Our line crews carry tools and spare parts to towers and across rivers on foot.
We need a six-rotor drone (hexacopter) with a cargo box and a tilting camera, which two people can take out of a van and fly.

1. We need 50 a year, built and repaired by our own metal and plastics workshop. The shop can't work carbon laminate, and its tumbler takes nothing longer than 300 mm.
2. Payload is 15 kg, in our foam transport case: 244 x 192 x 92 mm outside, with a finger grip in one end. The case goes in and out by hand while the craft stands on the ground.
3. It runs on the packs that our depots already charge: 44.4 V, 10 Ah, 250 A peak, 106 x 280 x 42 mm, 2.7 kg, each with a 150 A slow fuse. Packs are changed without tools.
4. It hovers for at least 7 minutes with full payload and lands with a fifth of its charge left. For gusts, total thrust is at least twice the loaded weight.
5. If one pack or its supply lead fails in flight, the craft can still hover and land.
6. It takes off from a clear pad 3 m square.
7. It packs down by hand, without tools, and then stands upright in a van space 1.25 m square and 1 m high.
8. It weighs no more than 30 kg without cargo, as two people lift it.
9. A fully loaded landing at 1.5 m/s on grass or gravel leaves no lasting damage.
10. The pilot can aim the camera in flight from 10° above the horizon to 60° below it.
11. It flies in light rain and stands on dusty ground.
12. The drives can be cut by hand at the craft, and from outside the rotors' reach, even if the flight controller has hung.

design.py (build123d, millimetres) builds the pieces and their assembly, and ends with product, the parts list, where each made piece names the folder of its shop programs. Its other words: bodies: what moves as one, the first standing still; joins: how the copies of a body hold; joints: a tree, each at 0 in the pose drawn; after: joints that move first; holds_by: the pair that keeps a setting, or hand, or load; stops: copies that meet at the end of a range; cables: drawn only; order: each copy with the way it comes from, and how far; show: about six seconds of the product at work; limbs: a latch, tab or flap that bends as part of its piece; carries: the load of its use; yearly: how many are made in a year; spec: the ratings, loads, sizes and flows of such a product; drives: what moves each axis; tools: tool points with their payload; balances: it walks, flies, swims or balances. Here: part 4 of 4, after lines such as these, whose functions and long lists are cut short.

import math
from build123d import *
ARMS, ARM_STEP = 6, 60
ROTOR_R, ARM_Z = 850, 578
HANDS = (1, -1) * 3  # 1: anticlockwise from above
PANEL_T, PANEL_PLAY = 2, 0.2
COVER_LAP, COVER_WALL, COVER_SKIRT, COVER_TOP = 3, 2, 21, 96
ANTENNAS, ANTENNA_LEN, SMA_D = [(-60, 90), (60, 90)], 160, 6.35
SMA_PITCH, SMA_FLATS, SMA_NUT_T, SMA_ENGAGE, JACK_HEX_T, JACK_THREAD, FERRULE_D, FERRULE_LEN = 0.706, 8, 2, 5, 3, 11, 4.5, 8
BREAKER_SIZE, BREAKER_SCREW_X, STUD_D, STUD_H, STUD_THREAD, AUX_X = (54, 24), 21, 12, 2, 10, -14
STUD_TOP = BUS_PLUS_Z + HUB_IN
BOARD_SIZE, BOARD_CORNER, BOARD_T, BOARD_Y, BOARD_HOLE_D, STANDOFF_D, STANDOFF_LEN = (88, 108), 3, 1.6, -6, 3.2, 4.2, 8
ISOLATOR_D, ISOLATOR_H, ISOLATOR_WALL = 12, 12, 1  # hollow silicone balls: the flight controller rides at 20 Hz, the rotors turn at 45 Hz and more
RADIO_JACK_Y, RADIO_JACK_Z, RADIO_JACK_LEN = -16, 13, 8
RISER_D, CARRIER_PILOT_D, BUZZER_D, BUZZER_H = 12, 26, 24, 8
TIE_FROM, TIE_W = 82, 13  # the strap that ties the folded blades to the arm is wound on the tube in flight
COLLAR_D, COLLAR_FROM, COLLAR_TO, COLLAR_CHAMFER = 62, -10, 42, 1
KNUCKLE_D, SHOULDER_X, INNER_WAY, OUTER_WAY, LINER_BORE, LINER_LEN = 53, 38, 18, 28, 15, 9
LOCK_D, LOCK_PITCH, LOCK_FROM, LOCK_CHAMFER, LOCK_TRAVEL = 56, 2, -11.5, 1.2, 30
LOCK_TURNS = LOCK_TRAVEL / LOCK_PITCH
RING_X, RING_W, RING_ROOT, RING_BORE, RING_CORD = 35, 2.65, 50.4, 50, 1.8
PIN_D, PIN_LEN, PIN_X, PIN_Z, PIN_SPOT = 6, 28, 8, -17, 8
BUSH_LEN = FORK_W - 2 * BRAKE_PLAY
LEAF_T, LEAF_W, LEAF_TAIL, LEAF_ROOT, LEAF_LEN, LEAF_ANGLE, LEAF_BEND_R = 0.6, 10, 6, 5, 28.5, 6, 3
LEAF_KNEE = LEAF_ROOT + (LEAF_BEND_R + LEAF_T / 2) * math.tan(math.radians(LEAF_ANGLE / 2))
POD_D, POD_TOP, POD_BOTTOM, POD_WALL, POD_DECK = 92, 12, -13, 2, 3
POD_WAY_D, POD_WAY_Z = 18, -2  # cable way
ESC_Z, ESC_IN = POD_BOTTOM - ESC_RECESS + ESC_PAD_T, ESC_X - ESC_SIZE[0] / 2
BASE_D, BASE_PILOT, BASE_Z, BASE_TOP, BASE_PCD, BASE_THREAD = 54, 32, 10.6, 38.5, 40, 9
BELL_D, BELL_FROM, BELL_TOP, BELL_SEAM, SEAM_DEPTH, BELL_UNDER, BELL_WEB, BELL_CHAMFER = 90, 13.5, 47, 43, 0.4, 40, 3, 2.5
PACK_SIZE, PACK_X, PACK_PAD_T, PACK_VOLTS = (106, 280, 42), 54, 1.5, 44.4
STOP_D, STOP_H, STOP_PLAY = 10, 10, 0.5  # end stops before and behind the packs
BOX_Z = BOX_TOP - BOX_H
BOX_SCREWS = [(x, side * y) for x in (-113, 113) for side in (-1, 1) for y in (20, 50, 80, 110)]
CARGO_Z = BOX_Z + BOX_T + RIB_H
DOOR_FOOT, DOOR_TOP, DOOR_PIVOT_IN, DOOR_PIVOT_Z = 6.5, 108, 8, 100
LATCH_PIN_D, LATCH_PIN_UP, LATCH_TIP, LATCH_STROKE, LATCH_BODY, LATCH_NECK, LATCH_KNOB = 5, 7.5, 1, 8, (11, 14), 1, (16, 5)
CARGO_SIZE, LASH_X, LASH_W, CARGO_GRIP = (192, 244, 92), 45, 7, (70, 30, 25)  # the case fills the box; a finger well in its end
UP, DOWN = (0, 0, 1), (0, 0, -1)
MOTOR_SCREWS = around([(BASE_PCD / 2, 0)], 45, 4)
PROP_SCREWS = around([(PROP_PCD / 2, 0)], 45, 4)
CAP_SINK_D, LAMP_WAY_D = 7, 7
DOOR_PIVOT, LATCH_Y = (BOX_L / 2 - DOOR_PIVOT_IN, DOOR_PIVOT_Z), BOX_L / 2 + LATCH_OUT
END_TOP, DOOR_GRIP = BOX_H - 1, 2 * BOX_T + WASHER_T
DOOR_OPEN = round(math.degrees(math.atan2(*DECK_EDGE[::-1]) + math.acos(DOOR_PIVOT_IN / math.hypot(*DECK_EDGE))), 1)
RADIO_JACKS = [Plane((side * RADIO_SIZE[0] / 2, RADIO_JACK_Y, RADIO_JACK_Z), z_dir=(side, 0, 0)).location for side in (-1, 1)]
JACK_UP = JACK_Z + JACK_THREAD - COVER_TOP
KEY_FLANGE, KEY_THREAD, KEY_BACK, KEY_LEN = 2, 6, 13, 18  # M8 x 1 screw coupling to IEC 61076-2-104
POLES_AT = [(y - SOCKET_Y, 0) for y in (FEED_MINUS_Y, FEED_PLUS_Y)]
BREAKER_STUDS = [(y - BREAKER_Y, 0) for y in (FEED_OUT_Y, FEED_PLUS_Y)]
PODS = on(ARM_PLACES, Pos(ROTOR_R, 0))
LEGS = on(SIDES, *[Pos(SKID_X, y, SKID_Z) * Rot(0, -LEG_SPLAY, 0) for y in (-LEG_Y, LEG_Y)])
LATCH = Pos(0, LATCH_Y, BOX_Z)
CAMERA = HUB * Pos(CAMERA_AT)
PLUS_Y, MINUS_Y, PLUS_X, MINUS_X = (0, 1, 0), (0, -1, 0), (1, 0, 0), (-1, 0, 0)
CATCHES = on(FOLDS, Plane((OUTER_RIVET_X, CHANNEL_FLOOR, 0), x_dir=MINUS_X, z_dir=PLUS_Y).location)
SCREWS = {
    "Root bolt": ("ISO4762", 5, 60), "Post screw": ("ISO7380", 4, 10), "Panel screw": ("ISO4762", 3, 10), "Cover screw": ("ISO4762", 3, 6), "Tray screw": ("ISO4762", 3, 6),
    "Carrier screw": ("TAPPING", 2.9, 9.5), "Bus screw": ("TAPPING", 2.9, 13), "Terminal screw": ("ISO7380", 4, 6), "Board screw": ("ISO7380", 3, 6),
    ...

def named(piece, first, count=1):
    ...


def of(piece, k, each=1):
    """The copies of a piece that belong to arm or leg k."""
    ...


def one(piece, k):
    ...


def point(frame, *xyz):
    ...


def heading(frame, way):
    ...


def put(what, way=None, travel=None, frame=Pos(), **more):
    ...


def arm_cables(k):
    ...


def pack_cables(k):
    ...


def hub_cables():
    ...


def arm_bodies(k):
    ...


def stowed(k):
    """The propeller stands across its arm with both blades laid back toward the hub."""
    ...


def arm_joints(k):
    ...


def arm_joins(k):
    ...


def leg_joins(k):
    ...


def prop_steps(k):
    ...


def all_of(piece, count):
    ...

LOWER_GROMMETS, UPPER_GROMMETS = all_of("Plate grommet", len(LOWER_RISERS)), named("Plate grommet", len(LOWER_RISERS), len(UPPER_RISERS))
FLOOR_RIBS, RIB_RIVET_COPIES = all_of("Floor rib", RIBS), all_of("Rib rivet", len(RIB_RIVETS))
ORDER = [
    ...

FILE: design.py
    {"group": "box", "steps": [put("Cargo box-1"), put(FLOOR_RIBS, UP, 120), put(RIB_RIVET_COPIES, DOWN, 15), put(["Latch body-1", "Latch pin-1"], DOWN, 15),
                               put("Box door-1", UP, 120), put(all_of("Door washer", 2), UP, 20),
                               put("Door rivet-1", MINUS_X, 10), put("Door rivet-2", PLUS_X, 10),
                               put("@box end", MINUS_Y, 25), put(all_of("End screw", 2), MINUS_X, 10), put(named("End screw", 2, 2), PLUS_X, 10),
                               {"group": "cargo", "steps": [put("Cargo case-1"), put(all_of("Cargo strap", 2), in_place="tied")]}, put("@cargo", UP, 120)]},
    {"group": "carrier", "steps": [put("Deck-1"), put(all_of("Battery pad", 2), UP, 20), put(all_of("Pack stop", 4), UP, 10), put(all_of("Stop screw", 4), UP, 20),
                                   put("@box", DOWN, 10), put(all_of("Box bolt", len(BOX_SCREWS)), UP, 20), put(all_of("Box nut", len(BOX_SCREWS)), DOWN, 12)]},
    put("@carrier", DOWN, 25), put(all_of("Deck screw", 8), DOWN, 20), *[put(of("Clamp pinch screw", k), PLUS_X, 30, leg) for k, leg in enumerate(LEGS)],
    put("Cover gasket-1", UP, 80),
    {"group": "cover", "steps": [put("Cover-1"), put(all_of("Antenna jack", 2), DOWN, 20), put(all_of("Antenna nut", 2), UP, 15)]},
    put("Antenna plug-1", MINUS_X, 10), put("Antenna plug-2", PLUS_X, 10),  # with the cover held beside the hub on its leads
    put("@cover", UP, 80), put(all_of("Well seal", 6), UP, 75), put(all_of("Cover screw", 6), UP, 80), put(all_of("Antenna", 2), UP, 15),
    put(all_of("Battery pack", 2), path=[[0, 0, STOP_H + 2], [0, -320, 0]]), put(all_of("Battery strap", 2), in_place="threaded"), put(all_of("Pack plug", 2), DOWN, 25), put("Stop key-1", MINUS_Y, 15),
    *[step for k in range(ARMS) for step in prop_steps(k)],
]

AL, AL_STRONG, AL_SHEET = "aluminium 6061-T6", "aluminium 7075-T6", "aluminium 5052-H32"
ANODISED, PRINT_BLACK = "black anodised", "#25272a plastic"
# The 420 bar is bought quenched and tempered, with a yield of 600 MPa
# Loaded landing: struts, skids and hard foam pads give 15 mm and store 85 J before they yield, against 80 J at 2 m/s. The cargo sees 13 g at 1 m/s and 32 g at 2 m/s;
# floor and ribs then have 160 MPa, the brims and the deck beside its clamps come close to yield, and the latch sinks 0.7 of the 6.5 mm that its pin is engaged
MADE = {
    "Lower plate": (AL, ANODISED), "Upper plate": (AL, ANODISED), "Root block": (AL, ANODISED), "Spacer post": (AL, ANODISED), "Side panel": ("PA12", PRINT_BLACK),
    "Switch panel": ("PA12", PRINT_BLACK), "Buzzer panel": ("PA12", PRINT_BLACK), "Cover": ("PA12", PRINT_BLACK), "Cover gasket": ("foam", "black rubber"), "Belly tray": ("PA12", PRINT_BLACK), "Power board": ("FR4", "green plastic"),
    "Bus carrier": ("PA12", PRINT_BLACK), "Bus insulator": ("PC V0", "black plastic"), **{name: ("copper", "tin") for name in ("Minus bus", "Plus bus", "Feed link", "Feed pillar")},
    "Damping plate": (AL, ANODISED), "Receiver stand": ("PA12", PRINT_BLACK),
    "Inner tube": (AL, ANODISED), "Outer tube": (AL, ANODISED), "Inner socket": (AL_STRONG, ANODISED), "Outer socket": (AL_STRONG, ANODISED), "Lock collar": (AL_STRONG, "dark grey anodised"),
    "Catch leaf": ("stainless spring steel 301", "blackened steel"), "Friction plate": ("phosphor bronze", "bronze"),
    "Pod housing": (AL, ANODISED), "Pod cap": (AL, ANODISED), "Lens gasket": ("silicone", "black rubber"),
    "Phase seal": ("silicone", "black rubber"),
    "Lamp board": ("FR4", "green plastic"), "Lamp lens": ("PETG", "#35e08a plastic"),
    "Propeller yoke": (AL_STRONG, ANODISED), "Propeller cap": (AL_STRONG, ANODISED), "Blade sleeve": ("stainless steel 420", "stainless steel"),
    "Leg socket": (AL, ANODISED), "Leg strut": (AL_STRONG, ANODISED), "Skid tee": (AL, ANODISED), "Skid tube": (AL_STRONG, ANODISED), "Skid pad": ("foam", "black rubber"), "Deck clamp": (AL, ANODISED),
    "Deck": (AL_STRONG, ANODISED), "Cargo box": (AL_SHEET, ANODISED), "Floor rib": (AL, ANODISED), "Box end": (AL_SHEET, ANODISED), "Box door": (AL_SHEET, ANODISED), "Battery pad": ("rubber EPDM", "black rubber"),
    "Camera yoke": ("PA12", PRINT_BLACK), "Camera shell": ("PA12", PRINT_BLACK), "Camera bezel": (AL, "aluminium"),
}


def thread(male, d, pitch, start, end):
    return {"male": male, "d": d, "pitch": pitch, "from": list(start), "to": list(end)}


def stud_threads(studs):
    return [thread(False, 6, 1, (x, y, STUD_TOP), (x, y, STUD_TOP - STUD_THREAD)) for x, y in studs]


def unit(name, material, finish, grams, **more):
    return {"bought": name, "material": material, "finish": finish, "grams": grams, **more}


MOTOR = "outrunner motor 8120, balanced, 36 slots, 42 poles, 120 rpm/V, 44 V 80 A"
PLUNGER = f"flare-in spring plunger, pin {LATCH_PIN_D}, stroke {LATCH_STROKE}, 8 N"
SERVO = "geared hollow-shaft gimbal servo 12 V 3 W, 20 x 13, with angle sensor"
PIECES = {
    **{name: {"folder": name.lower().replace(" ", "_"), "material": material, "finish": finish} for name, (material, finish) in MADE.items()},
    **{name: {"bought": f"{standard} {'' if standard == 'TAPPING' else 'M'}{d}x{length}", "finish": "blackened steel"} for name, (standard, d, length) in SCREWS.items()},
    **{name: {"bought": "ISO10511 M4", "finish": "blackened steel"} for name in ("Leg nut", "Box nut")},
    "Root nut": {"bought": "ISO7040 M5", "finish": "blackened steel"}, "Well seal": {"bought": "NYLON M3", "finish": "black plastic"},
    "Feed washer": {"bought": "DIN137 M6"}, "Terminal washer": {"bought": "DIN137 M4"}, "Door washer": {"bought": "DIN137 M4"},
    "Door rivet": {"bought": f"RIVET 4x{DOOR_GRIP:g}", "finish": "blackened steel"},
    **{name: unit("closed-end blind rivet ISO 15973 4 x 8, as set", "aluminium", "black paint", 0.6, set=True) for name in ("Fold rivet", "Rib rivet")},
    "Board standoff": {"bought": f"STANDOFF M3x{STANDOFF_LEN}"}, "Pack stop": unit(f"nylon spacer 4.3 x {STOP_D} x {STOP_H}", "PA6", "white plastic", 0.7),
    "Latch body": unit(PLUNGER, "stainless steel", "blackened steel", 7, set=True), "Latch pin": unit(PLUNGER, "stainless steel", "black plastic", 5),
    "Root dowel": {"bought": "ISO2338 4x6"}, "Tilt pin": {"bought": "ISO2338 4x16"}, "Clinch nut": {"bought": "CLINCH M3"},
    "Hinge pin": unit(f"hardened dowel pin ISO 8734 {PIN_D} x {PIN_LEN}", "stainless steel 420", "stainless steel", 6),
    "Collar seal": {"bought": f"ORING {RING_BORE}x{RING_CORD}"},
    "Blade washer": {"bought": "NYLON M10", "finish": "black plastic"}, "Blade spring": unit("wave spring washer 10.2 x 20, 1.3 free, 90 N at 0.6 mm", "stainless steel", "stainless steel", 0.6),
    "Arming switch": unit("toggle switch with locking lever, 2 poles, 60 V 1 A, bush M6 x 0.75", "PA6", "chrome", 6, threads=[thread(True, 6, 0.75, (0, 0, 5), (0, 0, -PANEL_T))]),
    "Switch nut": {"bought": "ISO4035 M6x0.75"}, "Key socket nut": {"bought": "ISO4035 M8x1"},
    "Key socket": unit("M8 panel connector, 4 poles, 60 V 3 A", "brass", "nickel", 6,
                       threads=[thread(True, 8, 1, (0, 0, KEY_FLANGE + KEY_THREAD), (0, 0, KEY_FLANGE)), thread(True, 8, 1, (0, 0, 0), (0, 0, -8))]),
    "Stop key": unit("screw-locked M8 shorting plug, 4 poles in two loops, on a cord", "brass", "chrome", 7, threads=[thread(False, 8, 1, (0, 0, KEY_FLANGE + 1), (0, 0, KEY_FLANGE + KEY_THREAD))]),
    "Hinge bush": unit(f"plain bush 6 x 8, cut to {BUSH_LEN:g}", "bronze", "bronze", 3), "Tilt bush": unit("plain bush 4 x 5.5 x 8", "bronze", "bronze", 0.8),
    "Hinge spring": unit("disc spring 15 x 8.2 x 0.8, 1.2 free, 980 N at 0.9 mm", "spring steel", "blackened steel", 0.8),
    **{f"{name} grommet": unit(f"sleeve grommet for a {hole} mm hole", "rubber EPDM", "black rubber", grams)
       for name, hole, grams in (("Pod", POD_WAY_D, 2), ("Fold", INNER_WAY, 1), ("Plate", RISER_D, 0.5), ("Lamp", LAMP_WAY_D, 0.2))},
    "Stator": unit(MOTOR, "steel", "copper", 440, threads=[thread(False, 4, 0.7, (x, y, POD_TOP), (x, y, POD_TOP + BASE_THREAD)) for x, y in MOTOR_SCREWS]),
    "Motor bell": unit(MOTOR, "aluminium", ANODISED, 280, threads=[thread(False, 4, 0.7, (x, y, BELL_TOP), (x, y, BELL_UNDER)) for x, y in PROP_SCREWS]),
    "Speed controller": unit("potted speed controller 14S 80 A with CAN and 5 V lamp output", "aluminium", "black plastic", 85, threads=[thread(False, 4, 0.7, (0, 0, ESC_Z), (0, 0, ESC_Z + 8))]),
    "Phase plug": unit("keyed round motor plug, 3 poles, 80 A", "PA6", "yellow plastic", 6), "Signal plug": unit("keyed micro plug, 3 poles", "PA6", "white plastic", 0.5),
    "Plus plug": unit("insulated bullet socket 5 mm, 100 A", "PA6", "red plastic", 2.5), "Minus plug": unit("insulated bullet pin 5 mm, 100 A", "PA6", "black plastic", 2.5),
    "Thermal pad": unit("self-adhesive thermal pad 50 x 36 x 0.2", "silicone", "grey rubber", 1),
    "Blade CW": unit("folding propeller blade 30 x 11.5 inch, clockwise, carbon nylon", "PA6-GF30", "#141517 plastic", 55),
    "Blade CCW": unit("folding propeller blade 30 x 11.5 inch, anticlockwise, carbon nylon", "PA6-GF30", "#141517 plastic", 55),
    "Antenna": unit("rod antenna 2.4 GHz with SMA plug", "ABS", "black plastic", 18, threads=[thread(False, SMA_D, SMA_PITCH, (0, 0, JACK_UP - SMA_ENGAGE), (0, 0, JACK_UP))]),
    "Antenna jack": unit("sealed SMA bulkhead jack 1/4-36, crimped on RG316", "brass", "brass", 4, threads=[thread(True, SMA_D, SMA_PITCH, (0, 0, JACK_THREAD), (0, 0, 0))]),
    "Antenna plug": unit("SMA plug 1/4-36, crimped on RG316", "brass", "brass", 3, threads=[thread(False, SMA_D, SMA_PITCH, (0, 0, -SMA_ENGAGE), (0, 0, 0))]),
    "Antenna nut": unit("SMA nut 1/4-36", "brass", "brass", 0.4, threads=[thread(False, SMA_D, SMA_PITCH, (0, 0, 0), (0, 0, SMA_NUT_T))]),
    "Arm lug": unit("ring terminal 4 mm2 M4 with insulated barrel", "copper", "tin", 2), "Ground lug": unit("ring terminal 0.5 to 1 mm2 M4", "copper", "tin", 0.7),
    "Pack socket": unit("keyed panel connector, 2 shrouded pins, 180 A, 300 A for a minute, M6 terminals", "PA6", "black plastic", 45, threads=stud_threads(POLES_AT)),
    "Pack plug": unit("keyed touch-proof battery connector, 2 sleeves, 180 A, 300 A for a minute", "PA6", "#6e1a1e plastic", 35),
    "Pack switch": unit("solid-state battery switch 60 V 250 A with pre-charge and reverse-current blocking, on while its loop is closed, and an always-on output limited to 3 A", "aluminium", "black plastic", 45,
                        threads=stud_threads(BREAKER_STUDS) + [thread(False, 3, 0.5, (x, 0, 0), (x, 0, 7)) for x in (-BREAKER_SCREW_X, BREAKER_SCREW_X)]),
    "Arm socket": unit("XT90 socket, 2 poles, 90 A", "PA6", "yellow plastic", 8), "Arm plug": unit("XT90 plug, 2 poles, 90 A", "PA6", "yellow plastic", 7),
    "Isolator": unit("hollow damper ball 12 x 12, 0.5 N/mm, M3 male-female", "silicone", "black rubber", 2,
                     threads=[thread(True, 3, 0.5, (0, 0, 0), (0, 0, -4)), thread(False, 3, 0.5, (0, 0, ISOLATOR_H), (0, 0, ISOLATOR_H - 3.5))]),
    "Flight controller": unit("flight controller 5 V 3 W with two supply inputs, each with its voltage sense, two inertial sensors and barometer", "aluminium", "#d8641c plastic", 75),
    "Radio": unit("control, data and video radio 12 V 8 W with a latching stop relay and two SMA jacks", "aluminium", "dark grey paint", 75,
                  threads=[thread(True, SMA_D, SMA_PITCH, point(jack, 0, 0, RADIO_JACK_LEN), point(jack, 0, 0, 0)) for jack in RADIO_JACKS]),
    "Satellite receiver": unit("satellite receiver with compass 5 V 0.5 W", "ABS", "black plastic", 35), "Buzzer": unit("piezo buzzer 5 V 0.1 W", "ABS", "black plastic", 5),
    "Battery pack": unit("lithium battery pack 12S 44.4 V 10 Ah 25C with 150 A slow fuse, protection and thermistor", "ABS", "#eef0f4 plastic", 2700),
    "Battery strap": unit("hook-and-loop strap 20 mm", "fabric", "#c9ced6 plastic", 10), "Cargo strap": unit("lashing strap 7 mm", "fabric", "white plastic", 5),
    "Blade strap": unit(f"hook-and-loop strap {TIE_W} x 400", "fabric", "black fabric", 3),
    "Cargo case": unit("cargo case 244 x 192 x 92 with a recessed grip, empty", "foam", "#0c0c0e plastic", 150),
    "Camera module": unit("camera module 14 x 14, 12 V 1 W", "ABS", "#3a2416 plastic", 6),
    "Tilt servo case": unit(SERVO, "aluminium", "black paint", 14), "Tilt servo output": unit(SERVO, "steel", "steel", 2),
}
for name in ("Catch leaf", "Blade spring", "Hinge spring"):
    PIECES[name]["flexible"] = True
PIECES["Inner socket"]["threads"] = [thread(True, LOCK_D, LOCK_PITCH, (0, 0, 0), (LOCK_FROM, 0, 0))]
PIECES["Lock collar"]["threads"] = [thread(False, LOCK_D, LOCK_PITCH, (COLLAR_FROM, 0, 0), (0, 0, 0))]

EVERY = range(ARMS)
SPIN = {f"rotor {k + 1}": HANDS[k] for k in EVERY}

product = {
    "name": "Atom-1700 folding hexacopter",
    "yearly": 50,
    "pieces": PIECES,
    "bodies": {"frame": ["Lower plate-1"], **{name: body for k in EVERY for name, body in arm_bodies(k).items()},
               "camera": ["Camera shell-1", "Camera module-1", "Camera bezel-1", "Camera screw-1", "Camera screw-2", "Tilt servo output-1", "Tilt pin-1"],
               "door": ["Box door-1"], "latch": ["Latch pin-1"]},
    "joins": [*[join for k in EVERY for join in arm_joins(k)], *[join for k in range(4) for join in leg_joins(k)],
              *[[nut, "Box end-1", "press"] for nut in all_of("Clinch nut", 4)], ["Latch body-1", "Cargo box-1", "stake"],
              *[join for rib in FLOOR_RIBS for join in ([rib, "Cargo box-1", "glue"], ["Cargo case-1", rib, "rests"])],
              *[[rivet, FLOOR_RIBS[i // 2], "stake"] for i, rivet in enumerate(RIB_RIVET_COPIES)], *[[post, "Lower plate-1", "press"] for post in all_of("Board standoff", 4)],
              # Pack plugs are held by their sprung contacts; the straps close by hook and loop
              *[join for k in range(2) for join in ([one("Pack plug", k), one("Pack socket", k), "press"], [one("Battery pad", k), "Deck-1", "glue"],
                                                    [one("Battery strap", k), "Battery pack-1", "tie"], [one("Battery strap", k), "Battery pack-2", "tie"],
                                                    [one("Cargo strap", k), "Cargo case-1", "tie"])],
              *[[grommet, "Lower plate-1", "press"] for grommet in LOWER_GROMMETS], *[[grommet, "Upper plate-1", "press"] for grommet in UPPER_GROMMETS],
              ["Cover gasket-1", "Upper plate-1", "glue"], ["Satellite receiver-1", "Receiver stand-1", "glue"], ["Buzzer-1", "Buzzer panel-1", "glue"],
              ["Tilt bush-1", "Camera yoke-1", "glue"], ["Tilt pin-1", "Camera shell-1", "glue"], ["Tilt servo output-1", "Camera shell-1", "glue"]],
    "joints": [*[joint for k in EVERY for joint in arm_joints(k)],
               {"name": "tilt", "type": "hinge", "on": "frame", "moves": "camera", "at": point(CAMERA, 0, 0, 0), "axis": list(PLUS_X), "range": [-20, 90]},
               {"name": "latch", "type": "slide", "on": "frame", "moves": "latch", "at": point(LATCH, 0, 0, 0), "axis": list(DOWN), "range": [0, LATCH_STROKE], "holds_by": ["Latch body-1", "Latch pin-1"]},
               {"name": "door", "type": "hinge", "on": "frame", "moves": "door", "at": [0, DOOR_PIVOT[0], BOX_Z + DOOR_PIVOT_Z], "axis": list(PLUS_X), "range": [0, DOOR_OPEN],
                "after": {"latch": LATCH_STROKE}, "holds_by": ["Door washer-1", "Box door-1"]}],
    "stops": [stop for k in EVERY for stop in ({"joint": f"fold {k + 1}", "at": 0, "between": [one("Outer socket", k), one("Inner socket", k)]},
                                               {"joint": f"fold {k + 1}", "at": 90, "between": [one("Outer socket", k), one("Inner socket", k)]},
                                               {"joint": f"lock {k + 1}", "at": 0, "between": [one("Lock collar", k), one("Outer socket", k)]},
                                               {"joint": f"lock {k + 1}", "at": 360 * LOCK_TURNS, "between": [one("Lock collar", k), of("Fold rivet", k, 4)[3]]})]
             + [{"joint": "latch", "at": at, "between": ["Latch pin-1", "Latch body-1"]} for at in (0, LATCH_STROKE)]
             + [{"joint": "door", "at": at, "between": ["Box door-1", copy]} for at, copy in ((0, "Cargo box-1"), (DOOR_OPEN, "Deck-1"))],
    "limbs": [{"name": f"catch {k + 1}", "of": one("Catch leaf", k), "box": [[LEAF_KNEE, -LEAF_W, -1], [LEAF_KNEE + LEAF_LEN + 1, LEAF_W, 6]],
               "at": point(CATCHES[k], LEAF_KNEE, 0, LEAF_T / 2), "axis": heading(CATCHES[k], PLUS_Y), "range": [0, LEAF_ANGLE]} for k in EVERY],
    # 120 rpm/V gives 0.08 N m an ampere: 3 N m at 38 A, 5.6 N m at 70 A. At 4100 rpm it needs 34 V of the packs' 44, and the blades give 147 N: 2.3 times the loaded weight in all
    "drives": [*[{"joint": f"rotor {k + 1}", "by": [one("Stator", k), one("Motor bell", k)], "rated": 3, "peak": 5.6, "speed": 24600, "brake": False} for k in EVERY],
               {"joint": "tilt", "by": ["Tilt servo case-1", "Tilt servo output-1"], "rated": 0.1, "peak": 0.2, "speed": 60, "brake": False}],
    "tools": [{"on": "Cargo box-1", "at": [0, 0, CARGO_Z + CARGO_SIZE[2] / 2], "payload_kg": 15}],
    "balances": True,
    "carries": [{"on": FLOOR_RIBS, "newtons": 150}],

    # Rails
    #   44.4 V, 115 A in hover, 410 A for seconds: two fused packs, each by a 6 AWG pair, a keyed plug and its own pack switch to the 4 mm copper buses; one alone bears the hover
    #   44.4 V, 70 A peak an arm: buses, by an XT90 plug behind the side panels, a 12 AWG pair through the fold and two bullet plugs to the 80 A speed controller
    #   44.4 V, limited to 3 A, twice: each pack switch's always-on output, by a 20 AWG pair to its own plug on the power board; the switch's return is a 20 AWG lead to the minus bus
    #   12 V 3 A: power board, from both feeds through diodes and a fuse, to the radio, and to the tilt servo, which feeds the camera through its hollow shaft
    #   5 V 3 A, twice: a fused converter on each feed, to the flight controller's two inputs; from there to satellite receiver, compass and buzzer
    #   5 V 0.2 A: each speed controller to its lamp board
    # Loads and inputs
    #   rotor motors: a three-core lead and keyed plug to their speed controllers; no brake and no encoder; commands and currents by the white cable to the flight controller
    #   battery gauge: each feed has its own divider, ahead of the diodes, and its own sense wire to one of the flight controller's inputs. The emptier pack starts the
    #   low-battery landing; packs that both feed the buses read alike, so a difference of 1 V tells that one has dropped off, or is emptier and held back by its switch, and starts the return
    #   tilt servo and camera: commands and video by one cable to the radio; radio: data cable to the flight controller, a coiled coaxial lead with an SMA plug to each antenna's jack
    #   stop: each pack switch is on only while its own loop is closed, through one pole each of stop key, arming switch and the radio's stop relay. Any of the three cuts
    #   both feeds from the drives without the flight controller, the relay from outside the rotors' sweep; one bad contact drops one pack only
    "cables": [*[c for k in EVERY for c in arm_cables(k)], *pack_cables(0), *pack_cables(1), *hub_cables()],
    "order": ORDER,
    "show": [{"light": True, "seconds": 0.2},
             {"move": {**{name: 1440 * way for name, way in SPIN.items()}, "tilt": 90}, "seconds": 2, "steady": True},
             {"move": {**{name: 2520 * way + stowed(k)[name] for k, (name, way) in enumerate(SPIN.items())}, **{f"catch {k + 1}": LEAF_ANGLE for k in EVERY}, "tilt": 0}, "seconds": 1.6},
             {"move": {**{name: angle for k in EVERY for name, angle in stowed(k).items() if name.startswith("blade")}, **{f"lock {k + 1}": 360 * LOCK_TURNS for k in EVERY}, "latch": LATCH_STROKE}, "seconds": 1},
             {"move": {**{f"fold {k + 1}": 90 for k in EVERY}, "door": 90}, "seconds": 1.4}],
    "spec": {"grams": 24700, "volts": PACK_VOLTS, "size": [None, None, ARM_Z + COVER_TOP + ANTENNA_LEN],
             "loads": [{"on": "Pod housing-1", "newtons": 147, "way": list(UP), "at": point(PODS[0], 0, 0, POD_TOP)}]},  # a rotor's full thrust
}
